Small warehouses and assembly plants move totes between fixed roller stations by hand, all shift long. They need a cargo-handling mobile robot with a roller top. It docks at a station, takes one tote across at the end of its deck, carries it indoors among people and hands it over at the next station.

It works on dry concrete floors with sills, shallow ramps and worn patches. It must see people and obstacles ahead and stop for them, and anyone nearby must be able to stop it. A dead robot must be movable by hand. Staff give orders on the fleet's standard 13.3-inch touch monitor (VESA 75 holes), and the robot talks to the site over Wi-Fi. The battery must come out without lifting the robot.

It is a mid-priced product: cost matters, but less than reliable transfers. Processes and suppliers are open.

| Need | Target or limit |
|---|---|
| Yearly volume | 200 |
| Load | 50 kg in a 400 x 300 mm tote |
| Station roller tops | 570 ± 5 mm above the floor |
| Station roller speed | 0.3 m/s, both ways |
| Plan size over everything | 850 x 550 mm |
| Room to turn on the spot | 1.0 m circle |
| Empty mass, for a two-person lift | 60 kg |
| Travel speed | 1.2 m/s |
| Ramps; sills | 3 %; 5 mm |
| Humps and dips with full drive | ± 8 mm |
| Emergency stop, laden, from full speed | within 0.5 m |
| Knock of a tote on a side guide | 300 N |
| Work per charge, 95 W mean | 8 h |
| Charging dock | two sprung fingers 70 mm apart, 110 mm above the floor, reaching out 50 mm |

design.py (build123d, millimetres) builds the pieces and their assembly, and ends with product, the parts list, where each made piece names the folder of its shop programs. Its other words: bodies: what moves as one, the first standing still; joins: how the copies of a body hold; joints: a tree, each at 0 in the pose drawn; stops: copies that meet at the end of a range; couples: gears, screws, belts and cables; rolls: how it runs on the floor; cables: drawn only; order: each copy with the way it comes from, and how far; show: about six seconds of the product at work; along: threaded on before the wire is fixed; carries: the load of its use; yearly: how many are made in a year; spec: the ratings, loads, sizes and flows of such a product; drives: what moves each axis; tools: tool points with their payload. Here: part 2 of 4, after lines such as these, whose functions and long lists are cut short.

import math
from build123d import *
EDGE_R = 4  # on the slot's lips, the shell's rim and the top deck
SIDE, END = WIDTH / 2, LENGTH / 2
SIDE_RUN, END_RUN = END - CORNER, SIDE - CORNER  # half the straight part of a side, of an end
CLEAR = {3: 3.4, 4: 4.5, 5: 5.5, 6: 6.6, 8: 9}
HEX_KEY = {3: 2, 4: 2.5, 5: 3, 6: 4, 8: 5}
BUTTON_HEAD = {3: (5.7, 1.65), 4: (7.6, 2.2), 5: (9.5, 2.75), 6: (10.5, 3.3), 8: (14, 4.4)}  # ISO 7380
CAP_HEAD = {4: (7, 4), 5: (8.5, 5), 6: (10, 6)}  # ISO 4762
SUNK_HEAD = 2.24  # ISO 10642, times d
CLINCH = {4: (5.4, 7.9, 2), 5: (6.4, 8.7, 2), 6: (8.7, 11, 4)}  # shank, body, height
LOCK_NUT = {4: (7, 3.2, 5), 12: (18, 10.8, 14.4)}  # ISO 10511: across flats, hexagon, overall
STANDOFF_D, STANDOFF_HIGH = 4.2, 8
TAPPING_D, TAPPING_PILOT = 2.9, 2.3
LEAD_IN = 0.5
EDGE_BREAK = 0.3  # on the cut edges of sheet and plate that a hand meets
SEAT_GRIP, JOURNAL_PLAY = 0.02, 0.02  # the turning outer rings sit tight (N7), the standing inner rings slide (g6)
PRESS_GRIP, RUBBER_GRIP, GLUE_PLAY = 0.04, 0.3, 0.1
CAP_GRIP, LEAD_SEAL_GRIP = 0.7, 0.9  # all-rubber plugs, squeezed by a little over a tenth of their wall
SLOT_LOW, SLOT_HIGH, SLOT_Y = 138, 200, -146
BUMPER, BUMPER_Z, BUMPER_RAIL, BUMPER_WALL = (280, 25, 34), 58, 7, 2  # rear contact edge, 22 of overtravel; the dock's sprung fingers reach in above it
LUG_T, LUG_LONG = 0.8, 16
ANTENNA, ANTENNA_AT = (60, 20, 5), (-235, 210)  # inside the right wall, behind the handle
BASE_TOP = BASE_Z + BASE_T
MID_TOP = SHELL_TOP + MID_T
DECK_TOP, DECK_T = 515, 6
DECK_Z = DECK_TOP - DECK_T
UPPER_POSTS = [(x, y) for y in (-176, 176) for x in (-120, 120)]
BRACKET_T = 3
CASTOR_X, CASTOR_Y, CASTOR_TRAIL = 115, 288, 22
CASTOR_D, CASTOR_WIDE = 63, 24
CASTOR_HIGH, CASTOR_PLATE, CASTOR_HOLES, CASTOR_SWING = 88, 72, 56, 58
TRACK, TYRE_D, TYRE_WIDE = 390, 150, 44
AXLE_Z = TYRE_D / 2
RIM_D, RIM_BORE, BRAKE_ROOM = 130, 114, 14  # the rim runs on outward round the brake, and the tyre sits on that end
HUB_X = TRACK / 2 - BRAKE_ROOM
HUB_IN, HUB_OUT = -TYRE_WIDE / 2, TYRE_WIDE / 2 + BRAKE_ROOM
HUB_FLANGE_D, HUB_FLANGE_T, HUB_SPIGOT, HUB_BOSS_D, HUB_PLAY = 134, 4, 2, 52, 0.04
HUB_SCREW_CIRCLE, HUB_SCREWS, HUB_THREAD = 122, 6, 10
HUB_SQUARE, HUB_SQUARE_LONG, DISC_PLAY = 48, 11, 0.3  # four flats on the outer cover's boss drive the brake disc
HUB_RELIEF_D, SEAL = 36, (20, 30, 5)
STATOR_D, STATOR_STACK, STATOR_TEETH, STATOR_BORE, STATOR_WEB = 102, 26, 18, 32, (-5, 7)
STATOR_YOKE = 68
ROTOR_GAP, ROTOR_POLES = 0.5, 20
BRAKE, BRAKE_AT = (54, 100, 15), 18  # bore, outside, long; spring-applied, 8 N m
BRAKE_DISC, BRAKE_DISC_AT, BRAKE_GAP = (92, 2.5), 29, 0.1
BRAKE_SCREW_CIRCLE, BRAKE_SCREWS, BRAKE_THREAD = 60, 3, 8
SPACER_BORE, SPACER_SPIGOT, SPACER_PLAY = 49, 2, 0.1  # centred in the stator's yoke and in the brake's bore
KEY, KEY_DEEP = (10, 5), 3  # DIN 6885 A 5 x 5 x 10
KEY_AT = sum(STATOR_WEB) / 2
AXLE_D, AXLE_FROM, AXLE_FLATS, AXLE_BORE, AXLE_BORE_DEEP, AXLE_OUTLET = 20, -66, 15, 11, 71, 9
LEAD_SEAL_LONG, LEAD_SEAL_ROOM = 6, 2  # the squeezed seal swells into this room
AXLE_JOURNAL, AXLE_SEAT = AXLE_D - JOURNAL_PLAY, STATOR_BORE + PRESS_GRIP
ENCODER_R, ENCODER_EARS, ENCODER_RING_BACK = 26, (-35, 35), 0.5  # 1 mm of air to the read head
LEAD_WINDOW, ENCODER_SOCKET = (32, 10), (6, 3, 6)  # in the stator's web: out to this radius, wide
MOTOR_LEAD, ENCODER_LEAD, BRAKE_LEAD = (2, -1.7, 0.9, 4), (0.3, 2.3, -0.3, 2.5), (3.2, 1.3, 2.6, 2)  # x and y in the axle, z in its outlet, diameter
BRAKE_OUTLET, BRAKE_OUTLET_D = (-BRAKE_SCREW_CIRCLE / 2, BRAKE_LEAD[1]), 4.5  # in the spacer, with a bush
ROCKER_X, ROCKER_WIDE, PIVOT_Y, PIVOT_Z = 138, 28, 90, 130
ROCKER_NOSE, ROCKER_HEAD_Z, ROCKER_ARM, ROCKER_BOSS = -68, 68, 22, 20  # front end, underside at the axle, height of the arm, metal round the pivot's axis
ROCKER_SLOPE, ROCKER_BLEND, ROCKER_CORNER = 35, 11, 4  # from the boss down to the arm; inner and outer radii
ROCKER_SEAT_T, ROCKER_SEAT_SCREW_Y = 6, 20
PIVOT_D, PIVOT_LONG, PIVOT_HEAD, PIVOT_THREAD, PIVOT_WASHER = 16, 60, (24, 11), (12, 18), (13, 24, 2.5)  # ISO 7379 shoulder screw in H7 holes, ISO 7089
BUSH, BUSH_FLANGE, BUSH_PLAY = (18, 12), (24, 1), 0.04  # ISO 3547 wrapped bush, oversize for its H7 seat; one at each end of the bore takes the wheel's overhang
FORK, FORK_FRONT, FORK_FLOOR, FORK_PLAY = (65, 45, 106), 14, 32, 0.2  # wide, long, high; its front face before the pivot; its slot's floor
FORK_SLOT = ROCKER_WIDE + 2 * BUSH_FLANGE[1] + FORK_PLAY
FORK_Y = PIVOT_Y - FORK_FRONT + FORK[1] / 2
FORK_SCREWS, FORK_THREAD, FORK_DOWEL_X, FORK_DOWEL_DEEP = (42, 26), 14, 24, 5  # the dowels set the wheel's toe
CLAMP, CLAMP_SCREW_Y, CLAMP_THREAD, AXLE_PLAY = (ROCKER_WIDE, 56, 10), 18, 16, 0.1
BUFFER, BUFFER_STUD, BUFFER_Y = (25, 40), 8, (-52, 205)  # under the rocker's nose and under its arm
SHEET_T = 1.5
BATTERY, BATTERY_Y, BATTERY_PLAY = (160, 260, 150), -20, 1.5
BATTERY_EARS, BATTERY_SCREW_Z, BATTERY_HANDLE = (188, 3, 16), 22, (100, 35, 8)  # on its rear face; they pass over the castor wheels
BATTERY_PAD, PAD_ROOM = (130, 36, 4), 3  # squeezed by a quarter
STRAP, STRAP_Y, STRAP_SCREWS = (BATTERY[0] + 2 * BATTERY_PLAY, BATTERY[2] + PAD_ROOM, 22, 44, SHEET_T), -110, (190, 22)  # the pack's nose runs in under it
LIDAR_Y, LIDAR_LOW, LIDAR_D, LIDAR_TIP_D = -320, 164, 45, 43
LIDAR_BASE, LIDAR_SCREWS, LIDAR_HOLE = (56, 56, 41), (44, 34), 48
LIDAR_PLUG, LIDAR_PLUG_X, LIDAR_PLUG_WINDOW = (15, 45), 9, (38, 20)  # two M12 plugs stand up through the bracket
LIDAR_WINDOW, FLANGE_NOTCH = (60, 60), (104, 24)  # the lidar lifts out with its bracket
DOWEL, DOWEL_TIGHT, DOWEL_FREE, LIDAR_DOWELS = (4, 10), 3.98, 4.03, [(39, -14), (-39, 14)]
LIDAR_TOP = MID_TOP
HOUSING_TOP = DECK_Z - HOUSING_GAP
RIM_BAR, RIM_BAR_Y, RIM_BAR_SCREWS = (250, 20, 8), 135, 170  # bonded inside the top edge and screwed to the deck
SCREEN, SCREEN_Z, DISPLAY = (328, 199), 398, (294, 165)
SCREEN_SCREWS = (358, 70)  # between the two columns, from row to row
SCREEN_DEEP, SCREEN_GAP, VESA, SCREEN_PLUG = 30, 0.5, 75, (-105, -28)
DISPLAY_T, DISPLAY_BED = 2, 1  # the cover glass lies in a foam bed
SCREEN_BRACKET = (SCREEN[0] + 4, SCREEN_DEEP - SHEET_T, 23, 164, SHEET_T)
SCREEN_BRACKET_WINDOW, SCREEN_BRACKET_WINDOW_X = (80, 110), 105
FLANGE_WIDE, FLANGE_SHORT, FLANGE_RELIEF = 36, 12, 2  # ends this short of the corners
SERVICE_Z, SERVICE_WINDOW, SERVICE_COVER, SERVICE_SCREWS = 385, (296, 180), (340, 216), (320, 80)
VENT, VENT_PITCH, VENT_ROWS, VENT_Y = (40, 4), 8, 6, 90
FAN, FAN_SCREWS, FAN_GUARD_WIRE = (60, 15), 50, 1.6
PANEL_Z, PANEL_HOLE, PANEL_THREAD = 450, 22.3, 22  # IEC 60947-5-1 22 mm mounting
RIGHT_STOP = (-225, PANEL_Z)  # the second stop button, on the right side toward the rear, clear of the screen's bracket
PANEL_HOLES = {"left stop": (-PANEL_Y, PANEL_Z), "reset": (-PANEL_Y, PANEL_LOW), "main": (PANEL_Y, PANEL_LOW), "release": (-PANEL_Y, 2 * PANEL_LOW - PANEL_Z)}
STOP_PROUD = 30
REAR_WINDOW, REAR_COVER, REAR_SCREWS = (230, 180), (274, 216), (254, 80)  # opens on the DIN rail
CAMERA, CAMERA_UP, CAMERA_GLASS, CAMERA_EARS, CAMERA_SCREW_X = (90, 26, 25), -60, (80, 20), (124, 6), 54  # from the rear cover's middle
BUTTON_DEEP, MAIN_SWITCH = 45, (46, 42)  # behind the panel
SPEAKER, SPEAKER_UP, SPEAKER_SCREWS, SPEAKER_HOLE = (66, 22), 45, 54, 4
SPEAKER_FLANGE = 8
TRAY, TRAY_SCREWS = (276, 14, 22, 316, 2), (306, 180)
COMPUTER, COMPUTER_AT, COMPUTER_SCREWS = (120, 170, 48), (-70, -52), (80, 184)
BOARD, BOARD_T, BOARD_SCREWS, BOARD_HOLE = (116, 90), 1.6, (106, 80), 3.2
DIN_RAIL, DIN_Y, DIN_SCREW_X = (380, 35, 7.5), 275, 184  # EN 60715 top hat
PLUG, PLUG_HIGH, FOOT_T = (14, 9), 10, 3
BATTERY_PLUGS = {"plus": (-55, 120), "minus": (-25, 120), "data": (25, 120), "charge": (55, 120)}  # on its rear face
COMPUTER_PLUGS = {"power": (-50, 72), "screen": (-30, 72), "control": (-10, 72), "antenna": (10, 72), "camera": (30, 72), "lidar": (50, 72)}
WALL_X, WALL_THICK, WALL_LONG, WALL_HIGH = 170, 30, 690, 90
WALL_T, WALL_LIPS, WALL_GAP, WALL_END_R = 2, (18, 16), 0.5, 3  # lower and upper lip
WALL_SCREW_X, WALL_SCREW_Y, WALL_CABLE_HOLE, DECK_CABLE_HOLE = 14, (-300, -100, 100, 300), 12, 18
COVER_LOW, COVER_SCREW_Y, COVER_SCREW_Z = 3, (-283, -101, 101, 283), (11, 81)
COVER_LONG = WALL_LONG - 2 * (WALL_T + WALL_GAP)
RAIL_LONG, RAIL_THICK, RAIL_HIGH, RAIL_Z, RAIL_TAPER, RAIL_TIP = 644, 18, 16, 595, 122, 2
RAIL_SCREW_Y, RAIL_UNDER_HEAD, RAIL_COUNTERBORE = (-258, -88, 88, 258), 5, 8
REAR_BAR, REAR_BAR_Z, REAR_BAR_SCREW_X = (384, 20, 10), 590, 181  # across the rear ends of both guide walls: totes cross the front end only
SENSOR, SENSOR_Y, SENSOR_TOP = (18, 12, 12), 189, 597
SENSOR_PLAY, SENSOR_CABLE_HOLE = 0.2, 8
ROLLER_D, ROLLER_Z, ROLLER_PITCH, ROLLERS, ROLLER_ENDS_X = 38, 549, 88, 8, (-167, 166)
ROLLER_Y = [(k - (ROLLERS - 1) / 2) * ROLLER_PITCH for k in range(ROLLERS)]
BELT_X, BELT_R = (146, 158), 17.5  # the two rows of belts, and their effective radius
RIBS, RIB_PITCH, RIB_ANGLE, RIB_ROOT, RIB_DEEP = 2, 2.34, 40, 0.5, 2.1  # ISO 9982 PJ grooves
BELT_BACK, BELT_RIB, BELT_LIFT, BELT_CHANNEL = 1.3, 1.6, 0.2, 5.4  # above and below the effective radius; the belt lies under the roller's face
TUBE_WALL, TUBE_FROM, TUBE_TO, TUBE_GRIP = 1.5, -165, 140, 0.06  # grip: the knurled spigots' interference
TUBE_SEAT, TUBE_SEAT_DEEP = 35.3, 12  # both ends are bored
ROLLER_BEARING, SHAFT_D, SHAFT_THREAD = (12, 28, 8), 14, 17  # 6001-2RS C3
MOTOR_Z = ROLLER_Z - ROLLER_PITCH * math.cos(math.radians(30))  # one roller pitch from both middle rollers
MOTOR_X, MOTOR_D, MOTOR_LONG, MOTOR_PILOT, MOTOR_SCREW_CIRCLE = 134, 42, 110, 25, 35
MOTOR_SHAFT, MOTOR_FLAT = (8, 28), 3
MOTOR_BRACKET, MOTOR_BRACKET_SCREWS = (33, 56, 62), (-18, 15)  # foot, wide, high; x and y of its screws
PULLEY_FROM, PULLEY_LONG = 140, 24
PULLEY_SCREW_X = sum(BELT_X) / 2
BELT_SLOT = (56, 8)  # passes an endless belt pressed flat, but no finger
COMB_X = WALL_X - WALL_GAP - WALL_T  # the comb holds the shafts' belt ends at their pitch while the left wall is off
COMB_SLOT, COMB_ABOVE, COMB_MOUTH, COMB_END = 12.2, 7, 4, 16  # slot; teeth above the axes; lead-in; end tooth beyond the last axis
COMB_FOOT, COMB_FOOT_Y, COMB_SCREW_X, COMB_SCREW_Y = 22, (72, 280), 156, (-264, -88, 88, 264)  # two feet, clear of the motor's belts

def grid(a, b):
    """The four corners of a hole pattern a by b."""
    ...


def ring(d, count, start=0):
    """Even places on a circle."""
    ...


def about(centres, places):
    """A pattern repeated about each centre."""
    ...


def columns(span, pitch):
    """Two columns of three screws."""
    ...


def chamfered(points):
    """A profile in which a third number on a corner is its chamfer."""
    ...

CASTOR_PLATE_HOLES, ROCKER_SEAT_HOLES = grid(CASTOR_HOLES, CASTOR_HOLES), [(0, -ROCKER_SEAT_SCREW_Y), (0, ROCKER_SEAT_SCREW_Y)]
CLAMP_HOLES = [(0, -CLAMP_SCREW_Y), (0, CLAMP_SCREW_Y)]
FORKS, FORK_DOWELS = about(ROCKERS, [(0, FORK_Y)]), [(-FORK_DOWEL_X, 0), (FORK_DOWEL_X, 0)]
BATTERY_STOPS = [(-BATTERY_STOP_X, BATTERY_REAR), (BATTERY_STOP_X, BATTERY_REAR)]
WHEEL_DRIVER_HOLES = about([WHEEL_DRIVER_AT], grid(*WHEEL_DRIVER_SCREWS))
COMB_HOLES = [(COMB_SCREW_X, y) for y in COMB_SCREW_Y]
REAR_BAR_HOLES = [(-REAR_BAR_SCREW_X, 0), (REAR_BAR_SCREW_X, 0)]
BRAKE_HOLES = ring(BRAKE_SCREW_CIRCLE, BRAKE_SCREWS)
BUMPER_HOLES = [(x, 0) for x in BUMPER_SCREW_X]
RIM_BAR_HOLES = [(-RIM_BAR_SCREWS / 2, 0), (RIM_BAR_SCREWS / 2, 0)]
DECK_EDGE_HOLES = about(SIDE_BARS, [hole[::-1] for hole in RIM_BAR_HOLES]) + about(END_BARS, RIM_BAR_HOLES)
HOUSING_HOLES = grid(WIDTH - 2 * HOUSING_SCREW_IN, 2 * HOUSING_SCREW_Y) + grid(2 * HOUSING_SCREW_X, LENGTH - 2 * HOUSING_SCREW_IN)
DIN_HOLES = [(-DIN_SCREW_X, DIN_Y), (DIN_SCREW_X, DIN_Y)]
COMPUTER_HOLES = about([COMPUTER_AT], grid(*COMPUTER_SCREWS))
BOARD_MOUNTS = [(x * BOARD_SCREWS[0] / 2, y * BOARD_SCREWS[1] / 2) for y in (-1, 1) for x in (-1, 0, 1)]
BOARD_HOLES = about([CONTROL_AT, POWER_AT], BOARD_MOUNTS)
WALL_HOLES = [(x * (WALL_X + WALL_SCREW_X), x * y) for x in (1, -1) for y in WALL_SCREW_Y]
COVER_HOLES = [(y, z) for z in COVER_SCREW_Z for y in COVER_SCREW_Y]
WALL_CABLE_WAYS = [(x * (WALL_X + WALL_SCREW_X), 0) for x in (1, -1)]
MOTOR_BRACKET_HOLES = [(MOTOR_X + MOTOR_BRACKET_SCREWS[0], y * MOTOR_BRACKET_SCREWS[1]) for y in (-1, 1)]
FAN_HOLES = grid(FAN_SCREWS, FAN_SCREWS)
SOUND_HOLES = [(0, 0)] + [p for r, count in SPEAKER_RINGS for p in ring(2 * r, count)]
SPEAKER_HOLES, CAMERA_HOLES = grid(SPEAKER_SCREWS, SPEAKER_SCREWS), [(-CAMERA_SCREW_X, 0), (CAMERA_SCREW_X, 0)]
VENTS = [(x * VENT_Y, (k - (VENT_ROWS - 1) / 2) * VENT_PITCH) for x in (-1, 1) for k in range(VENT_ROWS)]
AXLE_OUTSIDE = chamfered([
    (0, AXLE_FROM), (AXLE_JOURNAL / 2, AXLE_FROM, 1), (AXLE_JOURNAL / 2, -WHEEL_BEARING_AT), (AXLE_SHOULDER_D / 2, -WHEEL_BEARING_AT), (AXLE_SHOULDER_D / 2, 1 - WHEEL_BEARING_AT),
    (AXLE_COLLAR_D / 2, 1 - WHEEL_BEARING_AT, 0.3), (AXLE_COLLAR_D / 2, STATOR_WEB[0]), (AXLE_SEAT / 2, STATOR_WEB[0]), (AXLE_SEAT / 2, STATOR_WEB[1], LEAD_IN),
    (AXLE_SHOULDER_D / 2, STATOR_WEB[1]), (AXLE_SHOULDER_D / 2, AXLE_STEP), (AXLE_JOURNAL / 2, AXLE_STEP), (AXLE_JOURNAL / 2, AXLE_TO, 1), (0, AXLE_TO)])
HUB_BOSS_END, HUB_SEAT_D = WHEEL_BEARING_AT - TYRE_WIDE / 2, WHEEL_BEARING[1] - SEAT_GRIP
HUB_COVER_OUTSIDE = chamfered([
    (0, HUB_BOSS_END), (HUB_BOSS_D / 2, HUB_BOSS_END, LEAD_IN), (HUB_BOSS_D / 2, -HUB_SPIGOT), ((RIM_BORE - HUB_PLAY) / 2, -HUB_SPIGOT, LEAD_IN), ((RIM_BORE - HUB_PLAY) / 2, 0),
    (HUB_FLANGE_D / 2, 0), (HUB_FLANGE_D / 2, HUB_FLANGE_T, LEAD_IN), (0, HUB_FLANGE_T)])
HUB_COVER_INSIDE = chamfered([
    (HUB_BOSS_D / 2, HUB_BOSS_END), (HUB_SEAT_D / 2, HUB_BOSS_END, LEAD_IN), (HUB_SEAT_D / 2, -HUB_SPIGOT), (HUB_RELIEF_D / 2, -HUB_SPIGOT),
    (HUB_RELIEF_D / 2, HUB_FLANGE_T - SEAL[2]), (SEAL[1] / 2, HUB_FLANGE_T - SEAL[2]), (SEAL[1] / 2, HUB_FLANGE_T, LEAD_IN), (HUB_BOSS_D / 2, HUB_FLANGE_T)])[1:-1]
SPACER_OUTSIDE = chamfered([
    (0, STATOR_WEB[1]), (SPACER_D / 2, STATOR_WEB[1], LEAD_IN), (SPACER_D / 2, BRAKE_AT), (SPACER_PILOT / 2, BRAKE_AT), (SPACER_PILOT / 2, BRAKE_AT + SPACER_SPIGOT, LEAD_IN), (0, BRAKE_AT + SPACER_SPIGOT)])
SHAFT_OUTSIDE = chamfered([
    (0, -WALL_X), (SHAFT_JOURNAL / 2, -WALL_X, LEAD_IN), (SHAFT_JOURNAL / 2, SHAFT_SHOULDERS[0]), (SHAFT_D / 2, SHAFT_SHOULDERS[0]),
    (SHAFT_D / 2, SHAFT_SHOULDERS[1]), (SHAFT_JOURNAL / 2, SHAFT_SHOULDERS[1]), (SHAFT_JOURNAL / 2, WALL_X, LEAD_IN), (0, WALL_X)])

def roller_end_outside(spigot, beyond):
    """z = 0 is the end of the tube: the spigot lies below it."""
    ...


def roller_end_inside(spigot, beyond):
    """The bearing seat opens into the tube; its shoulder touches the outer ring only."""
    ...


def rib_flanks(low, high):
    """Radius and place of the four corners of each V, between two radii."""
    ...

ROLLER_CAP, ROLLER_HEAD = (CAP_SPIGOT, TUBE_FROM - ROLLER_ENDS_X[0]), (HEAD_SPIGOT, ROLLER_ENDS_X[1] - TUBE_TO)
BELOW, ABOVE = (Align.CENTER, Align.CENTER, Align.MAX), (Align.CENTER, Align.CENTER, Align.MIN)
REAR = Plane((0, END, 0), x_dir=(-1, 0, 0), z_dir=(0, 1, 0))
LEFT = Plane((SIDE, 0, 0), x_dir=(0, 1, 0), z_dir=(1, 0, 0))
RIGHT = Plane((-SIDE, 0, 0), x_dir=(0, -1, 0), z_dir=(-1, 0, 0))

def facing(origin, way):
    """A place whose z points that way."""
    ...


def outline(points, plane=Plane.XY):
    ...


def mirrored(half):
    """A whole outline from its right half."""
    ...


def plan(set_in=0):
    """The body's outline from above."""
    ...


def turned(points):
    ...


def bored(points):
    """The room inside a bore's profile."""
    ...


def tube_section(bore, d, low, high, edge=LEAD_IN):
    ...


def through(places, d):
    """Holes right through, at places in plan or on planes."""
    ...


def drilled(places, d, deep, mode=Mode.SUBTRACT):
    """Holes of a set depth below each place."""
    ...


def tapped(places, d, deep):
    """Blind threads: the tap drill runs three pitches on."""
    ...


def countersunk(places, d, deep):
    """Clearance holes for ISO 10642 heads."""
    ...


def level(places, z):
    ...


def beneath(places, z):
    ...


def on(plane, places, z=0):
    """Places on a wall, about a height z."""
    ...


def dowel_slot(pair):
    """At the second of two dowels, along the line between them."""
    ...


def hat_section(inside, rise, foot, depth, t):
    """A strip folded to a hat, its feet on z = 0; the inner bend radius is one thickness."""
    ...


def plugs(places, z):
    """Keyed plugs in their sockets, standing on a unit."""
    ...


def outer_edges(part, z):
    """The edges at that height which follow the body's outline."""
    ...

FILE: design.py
def make_battery_strap():
    with BuildPart() as strap:
        extrude(hat_section(*STRAP), STRAP[3] / 2, both=True)
        through(grid(*STRAP_SCREWS), CLEAR[5])
    return strap.part


def make_battery_pad():
    with BuildPart() as pad:
        Box(*BATTERY_PAD, align=ABOVE)
    return pad.part


def make_electronics_tray():
    with BuildPart() as tray:
        extrude(hat_section(*TRAY), TRAY[3] / 2, both=True)
        through(grid(*TRAY_SCREWS), CLEAR[4])
        through(COMPUTER_HOLES + WHEEL_DRIVER_HOLES, CLINCH[4][0])
        through(BOARD_HOLES, STANDOFF_D)
    return tray.part


def make_board():  # the power board and the control board have one outline
    with BuildPart() as board:
        Box(*BOARD, BOARD_T, align=ABOVE)
        through(BOARD_MOUNTS, BOARD_HOLE)
    return board.part


make_power_board = make_control_board = make_board


# ======== Hub wheels and suspension


def axle_flats():
    """From where to where the rocker holds the axle."""
    middle, half = ROCKER_X - HUB_X, ROCKER_WIDE / 2 + AXLE_PLAY
    return middle - half, middle + half


def make_axle():
    start, end = axle_flats()
    with BuildPart() as axle:
        revolve(turned(AXLE_OUTSIDE), Axis.Z)
        with Locations(*[(s * (AXLE_FLATS + AXLE_D) / 2, 0, start) for s in (-1, 1)]):
            Box(AXLE_D, AXLE_D, end - start, align=ABOVE, mode=Mode.SUBTRACT)
        with BuildSketch(Plane((STATOR_BORE / 2, 0, KEY_AT), x_dir=(0, 0, 1), z_dir=(1, 0, 0))):  # keyway
            SlotOverall(*KEY)
        extrude(amount=KEY_DEEP, both=True, mode=Mode.SUBTRACT)
        drilled(beneath([(0, 0)], AXLE_FROM), AXLE_BORE, AXLE_BORE_DEEP)  # cable way
        drilled([facing((-AXLE_SEAT / 2, 0, 0), (-1, 0, 0))], AXLE_OUTLET, AXLE_SEAT / 2)
    return axle.part


def make_wheel_rim():
    holes = ring(HUB_SCREW_CIRCLE, HUB_SCREWS)
    with BuildPart() as rim:
        revolve(tube_section(RIM_BORE, RIM_D, HUB_IN, HUB_OUT), Axis.Z)
        tapped(level(holes, HUB_OUT), 4, HUB_THREAD)
        tapped(beneath(holes, HUB_IN), 4, HUB_THREAD)
    return rim.part


def make_hub_cover():
    with BuildPart() as cover:
        revolve(turned(HUB_COVER_OUTSIDE), Axis.Z)
        revolve(bored(HUB_COVER_INSIDE), Axis.Z, mode=Mode.SUBTRACT)
        with BuildSketch(Plane.XY.offset(HUB_BOSS_END)):
            Circle(HUB_BOSS_D)
            Rectangle(HUB_SQUARE, HUB_SQUARE, mode=Mode.SUBTRACT)
        extrude(amount=HUB_SQUARE_LONG, mode=Mode.SUBTRACT)
        countersunk(level(ring(HUB_SCREW_CIRCLE, HUB_SCREWS), HUB_FLANGE_T), 4, HUB_FLANGE_T)
    return cover.part


def make_brake_spacer():
    """Carries the brake on the stator's web, clear of the coils."""
    with BuildPart() as spacer:
        revolve(turned(SPACER_OUTSIDE), Axis.Z)
        through([(0, 0)], SPACER_BORE)
        through(BRAKE_HOLES, CLEAR[3])
        through([BRAKE_OUTLET], BRAKE_OUTLET_D)
    return spacer.part


def rocker_outline():
    """From the side, y from the axle and z from the floor: nose, head for the axle, boss, and the arm to the castor's seat."""
    under, seat, head, tail = CASTOR_HIGH, CASTOR_HIGH + ROCKER_SEAT_T, CLAMP[1] / 2, CASTOR_Y + CASTOR_PLATE / 2
    back, crown, step = under + ROCKER_ARM, PIVOT_Z + ROCKER_BOSS, CASTOR_Y - CASTOR_PLATE / 2 - ROCKER_BLEND
    foot = ROCKER_BOSS + (crown - back) / math.tan(math.radians(ROCKER_SLOPE))
    inner = [(-head, under), (head, under), (step + ROCKER_SEAT_T, seat), (PIVOT_Y + foot, back), (PIVOT_Y - foot, back)]
    with BuildSketch() as sketch:
        Polygon((ROCKER_NOSE, back), (ROCKER_NOSE, under), inner[0], (-head, ROCKER_HEAD_Z), (head, ROCKER_HEAD_Z), inner[1], (step, under), inner[2], (tail, seat), (tail, back),
                inner[3], (PIVOT_Y + ROCKER_BOSS, crown), (PIVOT_Y - ROCKER_BOSS, crown), inner[4], align=None)
        corners = [(v.X, v.Y) for v in sketch.vertices()]
        for radius, blend in ((ROCKER_BLEND, True), (ROCKER_CORNER, False)):
            picked = [c for c in corners if any(math.dist(c, p) < 0.01 for p in inner) == blend]
            fillet([v for v in sketch.vertices() if any(math.dist((v.X, v.Y), c) < 0.01 for c in picked)], radius)
    return sketch.sketch


def make_rocker():
    """One shape for both sides. z is the height above the floor; the axle lies at y = 0."""
    side = Plane.YZ.offset(-ROCKER_WIDE / 2)
    with BuildPart() as rocker:
        with BuildSketch(side):
            add(rocker_outline())
            with Locations((PIVOT_Y, PIVOT_Z)):
                Circle(BUSH[0] / 2, mode=Mode.SUBTRACT)
        extrude(amount=ROCKER_WIDE)
        chamfer(rocker.edges().filter_by(lambda e: e.is_closed), LEAD_IN)
        with Locations((0, 0, AXLE_Z + AXLE_FLATS / 2)):  # 0.5 shallower than the axle's flats, so the clamp squeezes
            Box(ROCKER_WIDE, AXLE_D + AXLE_PLAY, AXLE_FLATS, align=BELOW, mode=Mode.SUBTRACT)
        tapped(beneath(CLAMP_HOLES, ROCKER_HEAD_Z), 6, CLAMP_THREAD)
        drilled(beneath(about([(0, CASTOR_Y)], ROCKER_SEAT_HOLES), CASTOR_HIGH), 6, ROCKER_ARM)
    return rocker.part


def make_rocker_seat():
    with BuildPart() as seat:
        with BuildSketch():
            RectangleRounded(CASTOR_PLATE, CASTOR_PLATE, 8)
        extrude(amount=ROCKER_SEAT_T)
        through(CASTOR_PLATE_HOLES, 6)
        countersunk(beneath(ROCKER_SEAT_HOLES, 0), 6, ROCKER_SEAT_T)
    return seat.part


def make_pivot_fork():
    wide, long, high = FORK
    with BuildPart() as fork:
        Box(wide, long, FORK_FLOOR, align=ABOVE)
        Box(PIVOT_LONG, long, high, align=ABOVE)
        with Locations((0, 0, FORK_FLOOR)):
            Box(FORK_SLOT, long, high, align=ABOVE, mode=Mode.SUBTRACT)
        chamfer(fork.edges().filter_by(Axis.Y).group_by(Axis.Z)[-1], 1)
        drilled([facing((wide / 2, PIVOT_Y - FORK_Y, PIVOT_Z - BASE_TOP), (1, 0, 0))], PIVOT_D, wide)
        chamfer(fork.edges().filter_by(lambda e: e.is_closed).sort_by(Axis.X)[-1], LEAD_IN)
        tapped(beneath(grid(*FORK_SCREWS), 0), 6, FORK_THREAD)
        drilled(beneath(FORK_DOWELS[:1], 0), DOWEL_FREE, FORK_DOWEL_DEEP + 2)
        extrude(dowel_slot(FORK_DOWELS), FORK_DOWEL_DEEP + 2, mode=Mode.SUBTRACT)
        drilled(beneath(FORK_DOWELS, 0), DOWEL[0] - 0.2, FORK_DOWEL_DEEP + 4)
    return fork.part


def make_axle_clamp():
    with BuildPart() as clamp:
        with BuildSketch():
            RectangleRounded(*CLAMP[:2], 4)
        extrude(amount=CLAMP[2])
        through(CLAMP_HOLES, CLEAR[6])
    return clamp.part


# ======== Housing


def make_housing():
    t = SHEET_T
    with BuildPart() as housing:
        with BuildSketch(Plane.XY.offset(MID_TOP)):
            add(plan())
            add(plan(t), mode=Mode.SUBTRACT)
        extrude(amount=HOUSING_TOP - MID_TOP)
        chamfer(housing.edges().filter_by(Plane.XY), EDGE_BREAK)
        for turn, reach, run in ((0, SIDE, SIDE_RUN), (90, END, END_RUN), (180, SIDE, SIDE_RUN), (270, END, END_RUN)):  # flanges folded in at the foot
            across = Plane.XZ.rotated((0, 0, turn))
            with BuildSketch(across):
                with Locations((reach, MID_TOP)):
                    Rectangle(2 * t, 2 * t, align=(Align.MAX, Align.MIN))
            extrude(amount=run - FLANGE_SHORT + FLANGE_RELIEF, both=True, mode=Mode.SUBTRACT)
            with BuildSketch(across):
                with Locations((reach, MID_TOP)):
                    RectangleRounded(2 * FLANGE_WIDE, FLANGE_WIDE, 2 * t, align=(Align.MAX, Align.MIN))
                    offset(amount=-t, mode=Mode.SUBTRACT)
                    Rectangle(FLANGE_WIDE, 2 * t, align=(Align.MAX, Align.MIN), mode=Mode.INTERSECT)
            extrude(amount=run - FLANGE_SHORT, both=True)
        with Locations((0, FLANGE_WIDE - END, MID_TOP)):  # room for the lidar's bracket
            Box(*FLANGE_NOTCH, t, align=(Align.CENTER, Align.MAX, Align.MIN), mode=Mode.SUBTRACT)
        drilled(level(HOUSING_HOLES, MID_TOP + t), CLEAR[5], t)
        with BuildSketch(RIGHT):
            with Locations((0, SCREEN_Z)):
                RectangleRounded(SCREEN[0] + 2 * SCREEN_GAP, SCREEN[1] + 2 * SCREEN_GAP, 2.5)
        extrude(amount=-t, mode=Mode.SUBTRACT)
        chamfer(housing.faces().filter_by(RIGHT).sort_by(Axis.X)[0].inner_wires()[0].edges(), EDGE_BREAK)
        drilled(on(RIGHT, columns(*SCREEN_SCREWS), SCREEN_Z), CLEAR[4], t)
        for wall, window, screws in ((LEFT, SERVICE_WINDOW, SERVICE_SCREWS), (REAR, REAR_WINDOW, REAR_SCREWS)):  # service openings
            with BuildSketch(wall):
                with Locations((0, SERVICE_Z)):
                    RectangleRounded(*window, 10)
            extrude(amount=-t, mode=Mode.SUBTRACT)
            drilled(on(wall, columns(*screws), SERVICE_Z), CLINCH[4][0], t)
        drilled(on(LEFT, PANEL_HOLES.values()) + on(RIGHT, [RIGHT_STOP]), PANEL_HOLE, t)
    return housing.part


def make_rim_bar():
    with BuildPart() as bar:
        Box(*RIM_BAR, align=BELOW)
        through(RIM_BAR_HOLES, 4)
    return bar.part


def make_screen_bracket():
    with BuildPart() as bracket:
        extrude(hat_section(*SCREEN_BRACKET), SCREEN_BRACKET[3] / 2, both=True)
        with BuildSketch():
            with Locations((-SCREEN_BRACKET_WINDOW_X, 0), (SCREEN_BRACKET_WINDOW_X, 0)):
                RectangleRounded(*SCREEN_BRACKET_WINDOW, 10)
        extrude(amount=SCREEN_DEEP, mode=Mode.SUBTRACT)
        through(grid(VESA, VESA), CLEAR[4])
        through(columns(*SCREEN_SCREWS), CLINCH[4][0])
    return bracket.part


def make_service_cover():
    with BuildPart() as cover:
        with BuildSketch():
            RectangleRounded(*SERVICE_COVER, 10)
            with Locations(*VENTS):
                SlotOverall(*VENT, mode=Mode.SUBTRACT)
        extrude(amount=SHEET_T)
        chamfer(cover.edges().group_by(Axis.Z)[-1], EDGE_BREAK)
        through(columns(*SERVICE_SCREWS) + about([(VENT_Y, 0)], FAN_HOLES), CLEAR[4])
    return cover.part


def make_rear_cover():
    with BuildPart() as cover:
        with BuildSketch():
            RectangleRounded(*REAR_COVER, 10)
            with Locations((0, CAMERA_UP)):
                SlotOverall(CAMERA_GLASS[0] + 1, CAMERA_GLASS[1] + 1, mode=Mode.SUBTRACT)
        extrude(amount=SHEET_T)
        through(about([(0, SPEAKER_UP)], SOUND_HOLES), SPEAKER_HOLE)
        chamfer(cover.faces().sort_by(Axis.Z)[-1].edges(), EDGE_BREAK)
        through(columns(*REAR_SCREWS) + about([(0, SPEAKER_UP)], SPEAKER_HOLES) + about([(0, CAMERA_UP)], CAMERA_HOLES), CLEAR[4])
    return cover.part


def deck_outline():
    with BuildSketch() as sketch:
        add(plan())
        with Locations(*zip(BELT_X, (ROLLER_PITCH / 4, -ROLLER_PITCH / 4))):  # the first two belts come up here
            SlotOverall(*BELT_SLOT, rotation=90, mode=Mode.SUBTRACT)
        for places, d in ((UPPER_POSTS, CLEAR[8]), (WALL_HOLES, CLEAR[6]), (MOTOR_BRACKET_HOLES, CLEAR[5]), (WALL_CABLE_WAYS, DECK_CABLE_HOLE)):
            with Locations(*places):
                Circle(d / 2, mode=Mode.SUBTRACT)
    return sketch.sketch


def make_top_deck():
    with BuildPart() as deck:
        extrude(deck_outline(), DECK_T)
        fillet(outer_edges(deck.part, DECK_T), EDGE_R)
        chamfer(outer_edges(deck.part, 0), EDGE_BREAK)
        countersunk(level(DECK_EDGE_HOLES, DECK_T), 4, DECK_T)
        through(COMB_HOLES, 5)
    return deck.part


# ======== Conveyor


def wall_web_holes():
    """Diameter and places (along, up) of the holes in a guide wall's inner face."""
    return [(CLEAR[8], [(y, ROLLER_Z - DECK_TOP) for y in ROLLER_Y]), (SENSOR_CABLE_HOLE, [(y, SENSOR_TOP - SENSOR[2] / 2 - DECK_TOP) for y in (-SENSOR_Y, SENSOR_Y)])]


def wall_flaps():
    """Both ends of a guide wall, from their bends outward."""
    t, bend = WALL_T, 2 * WALL_T
    with BuildPart() as flaps:
        with BuildSketch(*[Plane.XZ.offset(y) for y in (-WALL_LONG / 2, WALL_LONG / 2 - t)]) as flap:
            with Locations((bend, 0)):
                Rectangle(WALL_THICK - bend, WALL_HIGH, align=(Align.MIN, Align.MIN))
            fillet(flap.vertices().group_by(Axis.X)[-1], WALL_END_R)
        extrude(amount=t)
        chamfer(flaps.edges().filter_by(Plane.XZ).filter_by(lambda e: e.center().X > bend + 1), EDGE_BREAK)
    return flaps.part

def make_guide_wall():
    """A folded box, open to the outside. x = 0 is its face toward the rollers."""
    t, deep, bend = WALL_T, WALL_THICK - SHEET_T, 2 * WALL_T
    corner = (Align.MIN, Align.MIN)
    with BuildPart() as wall:
        with BuildSketch(Plane.XZ):
            RectangleRounded(deep, WALL_HIGH, bend, align=corner)
            offset(amount=-t, mode=Mode.SUBTRACT)
            with Locations((deep / 2, WALL_LIPS[0])):
                Rectangle(deep, WALL_HIGH - sum(WALL_LIPS), align=corner, mode=Mode.SUBTRACT)
        extrude(amount=COVER_LONG / 2, both=True)
        with Locations(*[(0, s * WALL_LONG / 2, 0) for s in (-1, 1)]):  # corner reliefs
            Box(2 * bend, 2 * bend, WALL_HIGH, align=ABOVE, mode=Mode.SUBTRACT)
        with BuildSketch(Plane.XY.offset(bend)):  # the bends of both ends
            RectangleRounded(WALL_THICK, WALL_LONG, bend, align=(Align.MIN, Align.CENTER))
            offset(amount=-t, mode=Mode.SUBTRACT)
            Rectangle(2 * bend, WALL_LONG, mode=Mode.INTERSECT)
        extrude(amount=WALL_HIGH - 2 * bend)
        add(wall_flaps())
        for d, places in wall_web_holes() + [(CLINCH[4][0], [(y, RAIL_Z - DECK_TOP) for y in RAIL_SCREW_Y])]:
            drilled(on(Plane.YZ.offset(t), places), d, t)
        drilled(on(Plane.YZ.offset(deep), COVER_HOLES), CLINCH[4][0], t)
        drilled([(WALL_SCREW_X, y, t) for y in WALL_SCREW_Y], CLINCH[6][0], t)
        drilled([(WALL_SCREW_X, 0, t)], WALL_CABLE_HOLE, t)
        drilled([facing((REAR_BAR_SCREW_X - WALL_X, s * WALL_LONG / 2, REAR_BAR_Z - DECK_TOP), (0, s, 0)) for s in (-1, 1)], CLINCH[5][0], t)  # for the rear bar; at both ends, so one wall fits either side
    return wall.part


def wall_cover_outline():
    with BuildSketch() as sketch:
        with Locations((0, COVER_LOW)):
            RectangleRounded(COVER_LONG, WALL_HIGH - COVER_LOW, 1, align=(Align.CENTER, Align.MIN))
    return sketch.sketch


def make_wall_cover():
    with BuildPart() as cover:
        extrude(wall_cover_outline(), SHEET_T)
        chamfer(cover.edges().filter_by(Plane.XY), EDGE_BREAK)
        through(COVER_HOLES, CLEAR[4])
    return cover.part


def make_rear_bar():
    """z = 0 bears on the ends of the guide walls."""
    with BuildPart() as bar:
        Box(*REAR_BAR, align=ABOVE)
        fillet(bar.edges().group_by(Axis.Z)[-1], 4)
        chamfer(bar.edges().group_by(Axis.Z)[0], EDGE_BREAK)
        through(REAR_BAR_HOLES, CLEAR[5])
    return bar.part


def comb_outline():
    """Its upright web; y is the height above the deck. Both ends are cut back to lie behind the end rollers."""
    axis, half, r = ROLLER_Z - DECK_TOP, ROLLER_Y[-1] + COMB_END, COMB_SLOT / 2
    low = 2 * WALL_T
    with BuildSketch() as sketch:
        Polygon(*mirrored([(half - (axis - COMB_ABOVE - low), low), (half, axis - COMB_ABOVE), (half, axis + COMB_ABOVE)]), align=None)
        with Locations(*[(y, axis) for y in ROLLER_Y]):
            Circle(r, mode=Mode.SUBTRACT)
            Polygon(*mirrored([(r, 0), (r, COMB_ABOVE - COMB_MOUTH), (r + COMB_MOUTH, COMB_ABOVE)]), align=None, mode=Mode.SUBTRACT)
        with Locations((0, axis)):  # the middle tooth ends at the axes, so the middle rollers cross it without overstretching the motor's belts
            Rectangle(ROLLER_PITCH, COMB_ABOVE, align=(Align.CENTER, Align.MIN), mode=Mode.SUBTRACT)
    return sketch.sketch


def make_roller_comb():
    """An angle that stands on z = 0; x = 0 is its face toward the rollers."""
    t, (near, far), corner = WALL_T, COMB_FOOT_Y, (Align.MAX, Align.MIN)
    with BuildPart() as comb:
        with BuildSketch(Plane.YZ):
            add(comb_outline())
        extrude(amount=t)
        with BuildSketch(Plane.XZ.offset(near), Plane.XZ.offset(-far)):
            with Locations((t, 0)):
                RectangleRounded(2 * COMB_FOOT, COMB_FOOT, 2 * t, align=corner)
                offset(amount=-t, mode=Mode.SUBTRACT)
                Rectangle(COMB_FOOT, 2 * t, align=corner, mode=Mode.INTERSECT)
        extrude(amount=far - near)
        drilled([(x - COMB_X, y, t) for x, y in COMB_HOLES], CLEAR[5], t)
    return comb.part


def rail_outline():
    return mirrored([(RAIL_LONG / 2, 0), (RAIL_LONG / 2, RAIL_TIP), (RAIL_LONG / 2 - RAIL_TAPER, RAIL_THICK)])


def make_guide_rail():
    """Its back lies on y = 0; z = 0 is its mid-height."""
    with BuildPart() as rail:
        extrude(outline(rail_outline()), RAIL_HIGH / 2, both=True)
        with Locations(*[(x, RAIL_THICK / 2, SENSOR_TOP - RAIL_Z) for x in (-SENSOR_Y, SENSOR_Y)]):  # sensor notches
            Box(SENSOR[1] + 2 * SENSOR_PLAY, RAIL_THICK, RAIL_HIGH, align=BELOW, mode=Mode.SUBTRACT)
        countersunk([(x, RAIL_THICK / 2, RAIL_HIGH / 2) for x in (-SENSOR_Y, SENSOR_Y)], 3, RAIL_HIGH)
        places = [facing((x, RAIL_THICK, 0), (0, 1, 0)) for x in RAIL_SCREW_Y]
        drilled(places, CLEAR[4], RAIL_THICK)
        drilled(places, RAIL_COUNTERBORE, RAIL_THICK - RAIL_UNDER_HEAD)
    return rail.part


def belt_grooves(origin):
    """A channel for each belt, with the V grooves in its floor."""
    half = BELT_CHANNEL / 2
    with BuildSketch(Plane.XZ) as sketch:
        with Locations(*[(0, x - origin) for x in BELT_X]):
            Polygon((ROLLER_D, half), (BELT_R, half), *rib_flanks(BELT_R - RIB_DEEP, BELT_R)[::-1], (BELT_R, -half), (ROLLER_D, -half), align=None)
    return sketch.sketch


def make_roller_tube():
    long = TUBE_TO - TUBE_FROM
    with BuildPart() as tube:
        Cylinder(ROLLER_D / 2, long, align=ABOVE)
        through([(0, 0)], ROLLER_D - 2 * TUBE_WALL)
        drilled([Pos(0, 0, long), *beneath([(0, 0)], 0)], TUBE_SEAT, TUBE_SEAT_DEEP)
        chamfer(tube.edges().filter_by(lambda e: e.is_closed and abs(e.radius - TUBE_SEAT / 2) < 0.01 and not 0.01 < e.arc_center.Z < long - 0.01), 0.3)
    return tube.part


def make_roller_head():
    with BuildPart() as head:
        revolve(turned(roller_end_outside(*ROLLER_HEAD)), Axis.Z)
        revolve(bored(roller_end_inside(*ROLLER_HEAD)), Axis.Z, mode=Mode.SUBTRACT)
        revolve(belt_grooves(TUBE_TO), Axis.Z, mode=Mode.SUBTRACT)
    return head.part


def make_roller_cap():
    with BuildPart() as cap:
        revolve(turned(roller_end_outside(*ROLLER_CAP)), Axis.Z)
        revolve(bored(roller_end_inside(*ROLLER_CAP)), Axis.Z, mode=Mode.SUBTRACT)
    return cap.part


def make_roller_shaft():
    with BuildPart() as shaft:
        revolve(turned(SHAFT_OUTSIDE), Axis.Z)
        tapped([Pos(0, 0, WALL_X), *beneath([(0, 0)], -WALL_X)], 8, SHAFT_THREAD)
    return shaft.part


def make_motor_pulley():
    with BuildPart() as pulley:
        revolve(tube_section(MOTOR_SHAFT[0], ROLLER_D, 0, PULLEY_LONG), Axis.Z)
        revolve(belt_grooves(PULLEY_FROM), Axis.Z, mode=Mode.SUBTRACT)
        drilled([facing((ROLLER_D / 2, 0, PULLEY_SCREW_X - PULLEY_FROM), (1, 0, 0))], 4, ROLLER_D / 2)
    return pulley.part


def make_motor_bracket():
    """An angle that hangs from z = 0; the motor's face bears on x = 0."""
    foot, wide, high = MOTOR_BRACKET
    t, corner = BRACKET_T, (Align.MAX, Align.MAX)
    face = Plane.YZ.offset(t)
    with BuildPart() as bracket:
        with BuildSketch(Plane.XZ):
            with Locations((t, 0)):
                RectangleRounded(2 * foot, 2 * high, 2 * t, align=corner)
                offset(amount=-t, mode=Mode.SUBTRACT)
                Rectangle(foot, high, align=corner, mode=Mode.INTERSECT)
        extrude(amount=wide / 2, both=True)
        drilled(on(face, [(0, 0)], MOTOR_Z - DECK_Z), MOTOR_PILOT + 0.3, t)
        drilled(on(face, ring(MOTOR_SCREW_CIRCLE, 4, 45), MOTOR_Z - DECK_Z), CLEAR[4], t)
        drilled([(x - MOTOR_X, y, 0) for x, y in MOTOR_BRACKET_HOLES], CLINCH[5][0], t)
    return bracket.part


# ======== Bought units, to their catalogue sizes


def hex_socket(af, top, deep):
    with BuildSketch(Plane.XY.offset(top - deep)) as sketch:
        RegularPolygon(af / 2, 6, major_radius=False)
    return sketch.sketch


def screw(head, d, long, top, key, deep):
    with BuildPart() as piece:
        revolve(turned(chamfered([(0, -long), (d / 2, -long, d / 10), *head, (0, top)])), Axis.Z)
        extrude(hex_socket(key, top, deep), deep, mode=Mode.SUBTRACT)
    return piece.part


def make_button_screw(d, long):
    across, high = BUTTON_HEAD[d]
    return screw([(d / 2, 0), (across / 2, 0), (across / 2, 0.15 * high), (0.45 * across, 0.4 * high), (0.26 * across, high)], d, long, high, HEX_KEY[d], 0.6 * high)


def make_cap_screw(d, long):
    across, high = CAP_HEAD[d]
    return screw([(d / 2, 0), (across / 2, 0), (across / 2, high, d / 10)], d, long, high, d - 1, 0.55 * high)


def make_sunk_screw(d, long):
    return screw([(d / 2, (1 - SUNK_HEAD) * d / 2), (SUNK_HEAD * d / 2, 0)], d, long, 0, HEX_KEY[d], 0.4 * d)


def make_set_screw(d, long):
    return screw([(d / 2, 0)], d, long, 0, d / 2, 0.6 * d)


def make_tapping_screw(long):
    with BuildPart() as piece:
        revolve(turned([(0, -long), (0.3, -long), (TAPPING_D / 2, 2.3 - long), (TAPPING_D / 2, 0), (2.75, 0), (2.75, 1.4), (1.8, 2.4), (0, 2.4)]), Axis.Z)
        with Locations(Pos(0, 0, 2.4), Pos(0, 0, 2.4) * Rot(0, 0, 90)):
            Box(3, 0.6, 1.3, align=BELOW, mode=Mode.SUBTRACT)
    return piece.part


def make_nut(d, af, high):
    with BuildPart() as nut:
        extrude(hex_socket(af, 0, 0), high)
        through([(0, 0)], d)
    return nut.part


def make_lock_nut(d):
    af, hexagon, high = LOCK_NUT[d]
    with BuildPart() as nut:
        extrude(hex_socket(af, 0, 0), hexagon)
        Cylinder(0.45 * af, high, align=ABOVE)
        through([(0, 0)], d)
    return nut.part


def make_clinch_nut(d):
    shank, across, high = CLINCH[d]
    with BuildPart() as nut:
        revolve(turned([(d / 2, -0.9), (shank / 2, -0.9), (shank / 2, 0), (across / 2, 0), (across / 2, high), (d / 2, high)]), Axis.Z)
    return nut.part


def make_ring(bore, d, high, edge=0.3):
    """A bearing ring, bushing, magnet ring or standoff on z = 0."""
    with BuildPart() as piece:
        revolve(tube_section(bore, d, 0, high, edge), Axis.Z)
    return piece.part


def make_pivot_screw():
    (across, high), (d, long), r = PIVOT_HEAD, PIVOT_THREAD, (PIVOT_D - JOURNAL_PLAY) / 2
    return screw([(d / 2, -PIVOT_LONG), (r, -PIVOT_LONG, LEAD_IN), (r, 0), (across / 2, 0), (across / 2, high, 1)], d, PIVOT_LONG + long, high, 8, 6)


def make_pivot_bush():
    """z = 0 is the underside of its flange."""
    bore, d, (across, thick) = (PIVOT_D + BUSH_PLAY) / 2, (BUSH[0] + PRESS_GRIP) / 2, BUSH_FLANGE
    with BuildPart() as bush:
        revolve(turned(chamfered([(bore, thick - BUSH[1]), (d, thick - BUSH[1], 0.4), (d, 0), (across / 2, 0), (across / 2, thick), (bore, thick, LEAD_IN)])), Axis.Z)
    return bush.part


def make_dowel():
    with BuildPart() as dowel:
        Cylinder(DOWEL[0] / 2, DOWEL[1], align=ABOVE)
        chamfer(dowel.edges().filter_by(GeomType.CIRCLE), 0.4)
    return dowel.part


def make_key():
    with BuildPart() as key:
        with BuildSketch():
            SlotOverall(*KEY)
        extrude(amount=KEY[1])
    return key.part


def make_grommet(hole, sheet, ways, slit=0):
    """ways: x, y and diameter of each opening. A slit from the rim to each lets it close round leads that have their plugs on."""
    r, lip = hole / 2, 1.5
    with BuildPart() as grommet:
        revolve(turned([(0, -lip), (r + 0.4, -lip), (r + 0.8, 0), (r, 0), (r, sheet), (r + 2, sheet), (r + 2, sheet + lip), (0, sheet + lip)]), Axis.Z)
        for x, y, d in ways:
            through([(x, y)], d + 0.4)
            if slit:
                with Locations(Pos(x, y) * Rot(0, 0, math.degrees(math.atan2(y, x)))):
                    Box(hole, slit, hole, align=(Align.MIN, Align.CENTER, Align.CENTER), mode=Mode.SUBTRACT)
    return grommet.part


def make_tyre():
    with BuildPart() as tyre:
        Cylinder(TYRE_D / 2, TYRE_WIDE)
        fillet(tyre.edges().filter_by(GeomType.CIRCLE), 6)
        through([(0, 0)], RIM_D + GLUE_PLAY)
    return tyre.part


def encoder_holes():
    return [(ENCODER_R * math.cos(math.radians(180 + a)), ENCODER_R * math.sin(math.radians(180 + a))) for a in ENCODER_EARS]


def make_stator():
    """Laminations and coils on their keyed web."""
    yoke, r = STATOR_YOKE / 2, STATOR_D / 2
    with BuildPart() as stator:
        revolve(tube_section(STATOR_BORE, 2 * yoke + 2, *STATOR_WEB), Axis.Z)
        revolve(tube_section(2 * yoke, 2 * yoke + 8, -STATOR_STACK / 2, STATOR_STACK / 2, 0.3), Axis.Z)
        with PolarLocations(yoke + 8.5, STATOR_TEETH):
            Box(10, 11, STATOR_STACK + 8)
        with BuildSketch():  # pole shoes
            with PolarLocations(r - 2, STATOR_TEETH):
                Rectangle(4, 15)
            Circle(r, mode=Mode.INTERSECT)
        extrude(amount=STATOR_STACK / 2, both=True)
        with Locations((STATOR_BORE / 2, 0)):
            Box(2 * (KEY[1] - KEY_DEEP + 0.3), KEY[1], STATOR_STACK, mode=Mode.SUBTRACT)
        Box(*LEAD_WINDOW, STATOR_STACK, align=(Align.MAX, Align.CENTER, Align.CENTER), mode=Mode.SUBTRACT)
        drilled(beneath(encoder_holes(), STATOR_WEB[0]), 3, 8)
        through(BRAKE_HOLES, CLEAR[3])
    return stator.part


def make_wheel_brake():
    """Magnet body, sprung armature and counter plate; the disc runs between the last two."""
    bore, d, long = BRAKE
    with BuildPart() as brake:
        revolve(tube_section(bore, d, BRAKE_AT, BRAKE_AT + long, 0.3), Axis.Z)
        drilled(beneath([(0, 0)], BRAKE_DISC_AT - BRAKE_GAP), BRAKE_DISC[0] + 2, BRAKE_DISC[1] + 2 * BRAKE_GAP)
        drilled(beneath(BRAKE_HOLES, BRAKE_AT), 3, BRAKE_THREAD)
    return brake.part


def make_brake_disc():
    with BuildPart() as disc:
        with BuildSketch() as hub:
            Circle((HUB_BOSS_D + DISC_PLAY) / 2)
            Rectangle(HUB_SQUARE + DISC_PLAY, HUB_SQUARE + DISC_PLAY, mode=Mode.INTERSECT)
        Cylinder(BRAKE_DISC[0] / 2, BRAKE_DISC[1], align=ABOVE)
        extrude(hub.sketch, BRAKE_DISC[1], mode=Mode.SUBTRACT)
    return disc.part


def make_rotor():
    """Back iron with its magnets."""
    iron, inner = RIM_BORE - 5, STATOR_D + 2 * ROTOR_GAP
    with BuildPart() as rotor:
        with BuildSketch():
            Circle(iron / 2 + 1)
            Circle(inner / 2, mode=Mode.SUBTRACT)
            with PolarLocations(iron / 2, ROTOR_POLES):
                Rectangle(10, 2, mode=Mode.SUBTRACT)
        extrude(amount=STATOR_STACK / 2, both=True)
        revolve(tube_section(iron, RIM_BORE - 0.1, HUB_SPIGOT - TYRE_WIDE / 2, TYRE_WIDE / 2 - HUB_SPIGOT), Axis.Z)
    return rotor.part


def make_encoder_head():
    with BuildPart() as head:
        with BuildSketch():
            SlotArc(CenterArc((0, 0), ENCODER_R, 180 + ENCODER_EARS[0], ENCODER_EARS[1] - ENCODER_EARS[0], mode=Mode.PRIVATE), 13)
        extrude(amount=-1)
        with Locations((-ENCODER_R - 2.5, 0)):
            Box(6, 10, 2.5, align=BELOW)
        with Locations((-ENCODER_R, ENCODER_LEAD[1])):
            Box(*ENCODER_SOCKET, align=ABOVE)
        through(encoder_holes(), BOARD_HOLE)
    return head.part


def make_shaft_seal():
    bore, d, high = SEAL[0] - 2 * RUBBER_GRIP, SEAL[1] + RUBBER_GRIP, SEAL[2]
    with BuildPart() as seal:
        revolve(turned([(d / 2, 0), (d / 2, high), (bore / 2 + 1, high), (bore / 2, 1.5), (bore / 2 + 1.5, 0.5), (bore / 2 + 2, high - 1.5), (d / 2 - 1.5, high - 1.5), (d / 2 - 1.5, 0)]), Axis.Z)
    return seal.part


def make_hub_cap():
    with BuildPart() as cap:
        Cylinder((SEAL[1] + CAP_GRIP) / 2, SEAL[2], align=ABOVE)
        drilled(beneath([(0, 0)], 0), SEAL[1] - 3, SEAL[2] - 1.5)
    return cap.part


def make_lead_seal():
    """Shuts the hollow axle and grips the three leads."""
    with BuildPart() as seal:
        Cylinder((AXLE_BORE + LEAD_SEAL_GRIP) / 2, LEAD_SEAL_LONG, align=ABOVE)
        chamfer(seal.edges().sort_by(Axis.Z)[-1], LEAD_SEAL_GRIP)
        for x, y, _, d in (MOTOR_LEAD, ENCODER_LEAD, BRAKE_LEAD):
            through([(x, y)], d)
    return seal.part


def make_buffer():
    with BuildPart() as buffer:
        Cylinder(BUFFER[0] / 2, BUFFER[1], align=ABOVE)
        fillet(buffer.edges().sort_by(Axis.Z)[-1], 4)
        Cylinder(3, BUFFER_STUD, align=BELOW)
    return buffer.part


def make_castor_plate():
    """Top plate with the upper race and the king pin; z = 0 is the floor."""
    with BuildPart() as plate:
        with BuildSketch(Plane.XY.offset(CASTOR_HIGH)):
            RectangleRounded(CASTOR_PLATE, CASTOR_PLATE, 8)
        extrude(amount=-3)
        revolve(turned([(0, CASTOR_HIGH), (23, CASTOR_HIGH), (23, 77.1), (6, 77.1), (6, 71.9), (14, 71.9), (14, 69), (0, 69)]), Axis.Z)
        through(CASTOR_PLATE_HOLES, CLEAR[6])
    return plate.part


def make_castor_fork():
    half, axle = CASTOR_WIDE / 2 + 2.5, (-CASTOR_TRAIL, CASTOR_D / 2)
    with BuildPart() as fork:
        with BuildSketch(Plane.YZ.offset(half), Plane.YZ.offset(-half - 2.5)):
            Polygon((axle[0] - 9, axle[1]), (axle[0] + 7, axle[1] - 5), (16, 66), (16, 73), (-18, 73), (-24, 62), align=None)
            with Locations(axle):
                Circle(9)
        extrude(amount=2.5)
        revolve(tube_section(12.1, 50, 72, 77), Axis.Z)
        with Locations(facing((0, *axle), (1, 0, 0))):  # riveted axle
            Cylinder(4, 2 * half + 2)
            with Locations((0, 0, half + 3.5), (0, 0, -half - 3.5)):
                Cylinder(6, 2)
    return fork.part


def make_castor_wheel():
    r, half = CASTOR_D / 2, CASTOR_WIDE / 2
    with BuildPart() as wheel:
        Cylinder(r, CASTOR_WIDE)
        fillet(wheel.edges().filter_by(GeomType.CIRCLE), 4)
        for s in (-1, 1):
            revolve(turned([(10, s * half), (r - 7, s * half), (r - 9, s * (half - 5)), (11, s * (half - 5))]), Axis.Z, mode=Mode.SUBTRACT)
        Cylinder(8, CASTOR_WIDE + 4.6)
        through([(0, 0)], 8.1)
    return wheel.part


def make_battery():
    """Ears, pull handle and sockets are on its rear face; its rounded nose leads it in."""
    (wide, long, high), (span, reach, bar) = BATTERY, BATTERY_HANDLE
    rear = Plane((0, long / 2, 0), x_dir=(-1, 0, 0), z_dir=(0, 1, 0))
    with BuildPart() as battery:
        Box(*BATTERY, align=ABOVE)
        fillet(battery.edges().group_by(Axis.Y)[0], 8)
        with Locations((0, long / 2, BATTERY_SCREW_Z)):
            Box(*BATTERY_EARS, align=(Align.CENTER, Align.MIN, Align.CENTER))
        drilled(on(rear.offset(BATTERY_EARS[1]), [(x, BATTERY_SCREW_Z) for x, _ in BATTERY_STOPS]), CLEAR[5], BATTERY_EARS[1])
        with BuildSketch(Plane.XY.offset(high / 2)):
            with Locations((0, long / 2)):
                RectangleRounded(span, 2 * reach, 2 * bar)
                offset(amount=-bar, mode=Mode.SUBTRACT)
        extrude(amount=bar / 2, both=True)
        with Locations(rear):
            plugs(BATTERY_PLUGS, 0)
    return battery.part


def make_flanged_unit(size, screws, sockets):
    """A box with sockets, on a foot plate with four holes."""
    with BuildPart() as unit:
        Box(*size, align=ABOVE)
        Box(*(max(side, pitch + 10) for side, pitch in zip(size, screws)), FOOT_T, align=ABOVE)
        through(grid(*screws), CLEAR[4])
        plugs(sockets, size[2])
    return unit.part


def make_computer():
    with BuildPart() as computer:
        add(make_flanged_unit(COMPUTER, COMPUTER_SCREWS, COMPUTER_PLUGS))
        with Locations((0, -15, COMPUTER[2])):  # cooling fins
            with GridLocations(12, 0, 9, 1):
                Box(8, COMPUTER[1] - 30, 10, align=BELOW, mode=Mode.SUBTRACT)
    return computer.part


def make_din_rail():
    long, wide, high = DIN_RAIL
    with BuildPart() as rail:
        extrude(outline(mirrored([(13.5, 0), (13.5, high - 1), (wide / 2, high - 1), (wide / 2, high), (12.5, high), (12.5, 1)]), Plane.YZ), long / 2, both=True)
        through([(x, 0) for x, _ in DIN_HOLES], CLEAR[4])
    return rail.part


def make_rail_unit(size, sockets=None):
    """A module whose spring clip grips the rail's flanges; z = 0 is the rail's top."""
    wide, long, high = size
    a = DIN_RAIL[1] / 2
    with BuildPart() as unit:
        extrude(outline(mirrored([(a, 0), (a, -1), (a - 0.7, -1), (a + 0.5, -4), (long / 2, -4), (long / 2, high)]), Plane.YZ), wide / 2, both=True)
        if sockets:
            plugs(sockets, high)
    return unit.part


def make_lidar():
    """It hangs from z = 0, head down."""
    base, low = LIDAR_BASE[2], LIDAR_LOW - LIDAR_TOP
    with BuildPart() as lidar:
        revolve(turned([(0, low), (LIDAR_TIP_D / 2, low), (LIDAR_D / 2, SLOT_HIGH - LIDAR_TOP), (LIDAR_D / 2, -base), (0, -base)]), Axis.Z)
        fillet(lidar.edges().sort_by(Axis.Z)[0], 5)
        with BuildSketch():
            RectangleRounded(*LIDAR_BASE[:2], 6)
        extrude(amount=-base)
        drilled(level([(-LIDAR_PLUG_X, 0), (LIDAR_PLUG_X, 0)], LIDAR_PLUG[1]), *LIDAR_PLUG, Mode.ADD)
        drilled(grid(*LIDAR_SCREWS), 3, 8)
    return lidar.part


def make_rear_camera():
    """z = 0 is the cover's inner face; the glass stands in the cover's window."""
    with BuildPart() as camera:
        Box(*CAMERA, align=BELOW)
        Box(CAMERA_EARS[0], CAMERA[1], CAMERA_EARS[1], align=BELOW)
        with BuildSketch():
            SlotOverall(*CAMERA_GLASS)
        extrude(amount=SHEET_T)
        with Locations((0, CAMERA[1] / 2, -CAMERA[2] / 2)):
            Box(PLUG[0], PLUG_HIGH, PLUG[1], align=(Align.CENTER, Align.MIN, Align.CENTER))
        through(CAMERA_HOLES, 4)
    return camera.part


def make_bumper_rail():
    with BuildPart() as rail:
        Box(*BUMPER[:2], BUMPER_RAIL, align=ABOVE)
        through(BUMPER_HOLES, 4)
    return rail.part


def make_bumper():
    """A hollow rubber profile with its ends shut; the switching strip lies inside."""
    long, wide, high = BUMPER
    with BuildPart() as bumper:
        for wall, mode in ((0, Mode.ADD), (BUMPER_WALL, Mode.SUBTRACT)):
            with BuildSketch(Plane.YZ) as section:
                with Locations((0, BUMPER_RAIL + wall)):
                    Rectangle(wide - 2 * wall, high - BUMPER_RAIL - 2 * wall, align=(Align.CENTER, Align.MIN))
                fillet(section.vertices().group_by(Axis.Y)[-1], 10 - wall)
            extrude(amount=long / 2 - wall, both=True, mode=mode)
    return bumper.part


def make_lug():
    """Ring terminal; its crimp barrel points along y."""
    with BuildPart() as lug:
        with BuildSketch():
            Circle(4)
            Rectangle(4, LUG_LONG, align=(Align.CENTER, Align.MIN))
        extrude(amount=LUG_T)
        drilled([facing((0, LUG_LONG, LUG_T / 2), (0, 1, 0))], 5, LUG_LONG / 2, Mode.ADD)
        through([(0, 0)], 4.3)
    return lug.part


def make_antenna():
    with BuildPart() as antenna:
        Box(*ANTENNA, align=ABOVE)
    return antenna.part


def display_pocket():
    return DISPLAY[0] + 2 * DISPLAY_BED, DISPLAY[1] + 2 * DISPLAY_BED, DISPLAY_T + DISPLAY_BED


def make_monitor():
    """Its face lies on z = 0."""
    with BuildPart() as monitor:
        with BuildSketch():
            RectangleRounded(*SCREEN, 2)
        extrude(amount=-SCREEN_DEEP)
        Box(*display_pocket(), align=BELOW, mode=Mode.SUBTRACT)
        with Locations((*SCREEN_PLUG, -SCREEN_DEEP)):
            Box(*PLUG, PLUG_HIGH, align=BELOW)
        drilled(beneath(grid(VESA, VESA), -SCREEN_DEEP), 4, 9)
    return monitor.part


def make_display():
    with BuildPart() as display:
        Box(*DISPLAY, DISPLAY_T, align=BELOW)
    return display.part


def make_display_bed():
    with BuildPart() as bed:
        Box(*display_pocket(), align=BELOW)
        Box(*DISPLAY, DISPLAY_T, align=BELOW, mode=Mode.SUBTRACT)
    return bed.part


def make_fan():
    across, high = FAN
    with BuildPart() as fan:
        with BuildSketch():
            RectangleRounded(across, across, 4)
            Circle(across / 2 - 2, mode=Mode.SUBTRACT)
            Circle(12)
        extrude(amount=high)
        with Locations((0, 0, high / 2)):
            with PolarLocations(19.5, 7):
                Box(18, 12, 1.2, rotation=(40, 0, 0))
        through(FAN_HOLES, CLEAR[4])
    return fan.part


def make_fan_guard():
    wire = FAN_GUARD_WIRE
    with BuildPart() as guard:
        with BuildSketch():
            for r in (28, 21, 14, 7):
                Circle(r)
                Circle(r - wire, mode=Mode.SUBTRACT)
            for turn in (-45, 45):
                Rectangle(math.hypot(FAN_SCREWS, FAN_SCREWS), wire, rotation=turn)
            with Locations(*FAN_HOLES):
                Circle(4)
        extrude(amount=wire)
        through(FAN_HOLES, CLEAR[4])
    return guard.part


def make_speaker():
    across, deep = SPEAKER
    with BuildPart() as speaker:
        with BuildSketch():
            RectangleRounded(across, across, 6)
        extrude(amount=SPEAKER_FLANGE)
        revolve(turned([(0, SPEAKER_FLANGE), (28, SPEAKER_FLANGE), (18, 14), (18, deep), (0, deep)]), Axis.Z)
        Cone(26, 8, 10, align=ABOVE, mode=Mode.SUBTRACT)
        through(SPEAKER_HOLES, CLEAR[4])
    return speaker.part


def make_panel_switch(head):
    """A 22 mm barrel behind the panel's face at z = 0, and that head before it."""
    with BuildPart() as switch:
        revolve(turned([(0, -BUTTON_DEEP), (9, -BUTTON_DEEP), (9, -16), (PANEL_THREAD / 2, -15), (PANEL_THREAD / 2, 0), *head]), Axis.Z)
    return switch.part


def make_stop_button():
    return make_panel_switch([(15, 0), (15, 8), (10, 10), (10, 16), (20, 18), (20, 24), (14, STOP_PROUD - 1), (0, STOP_PROUD)])
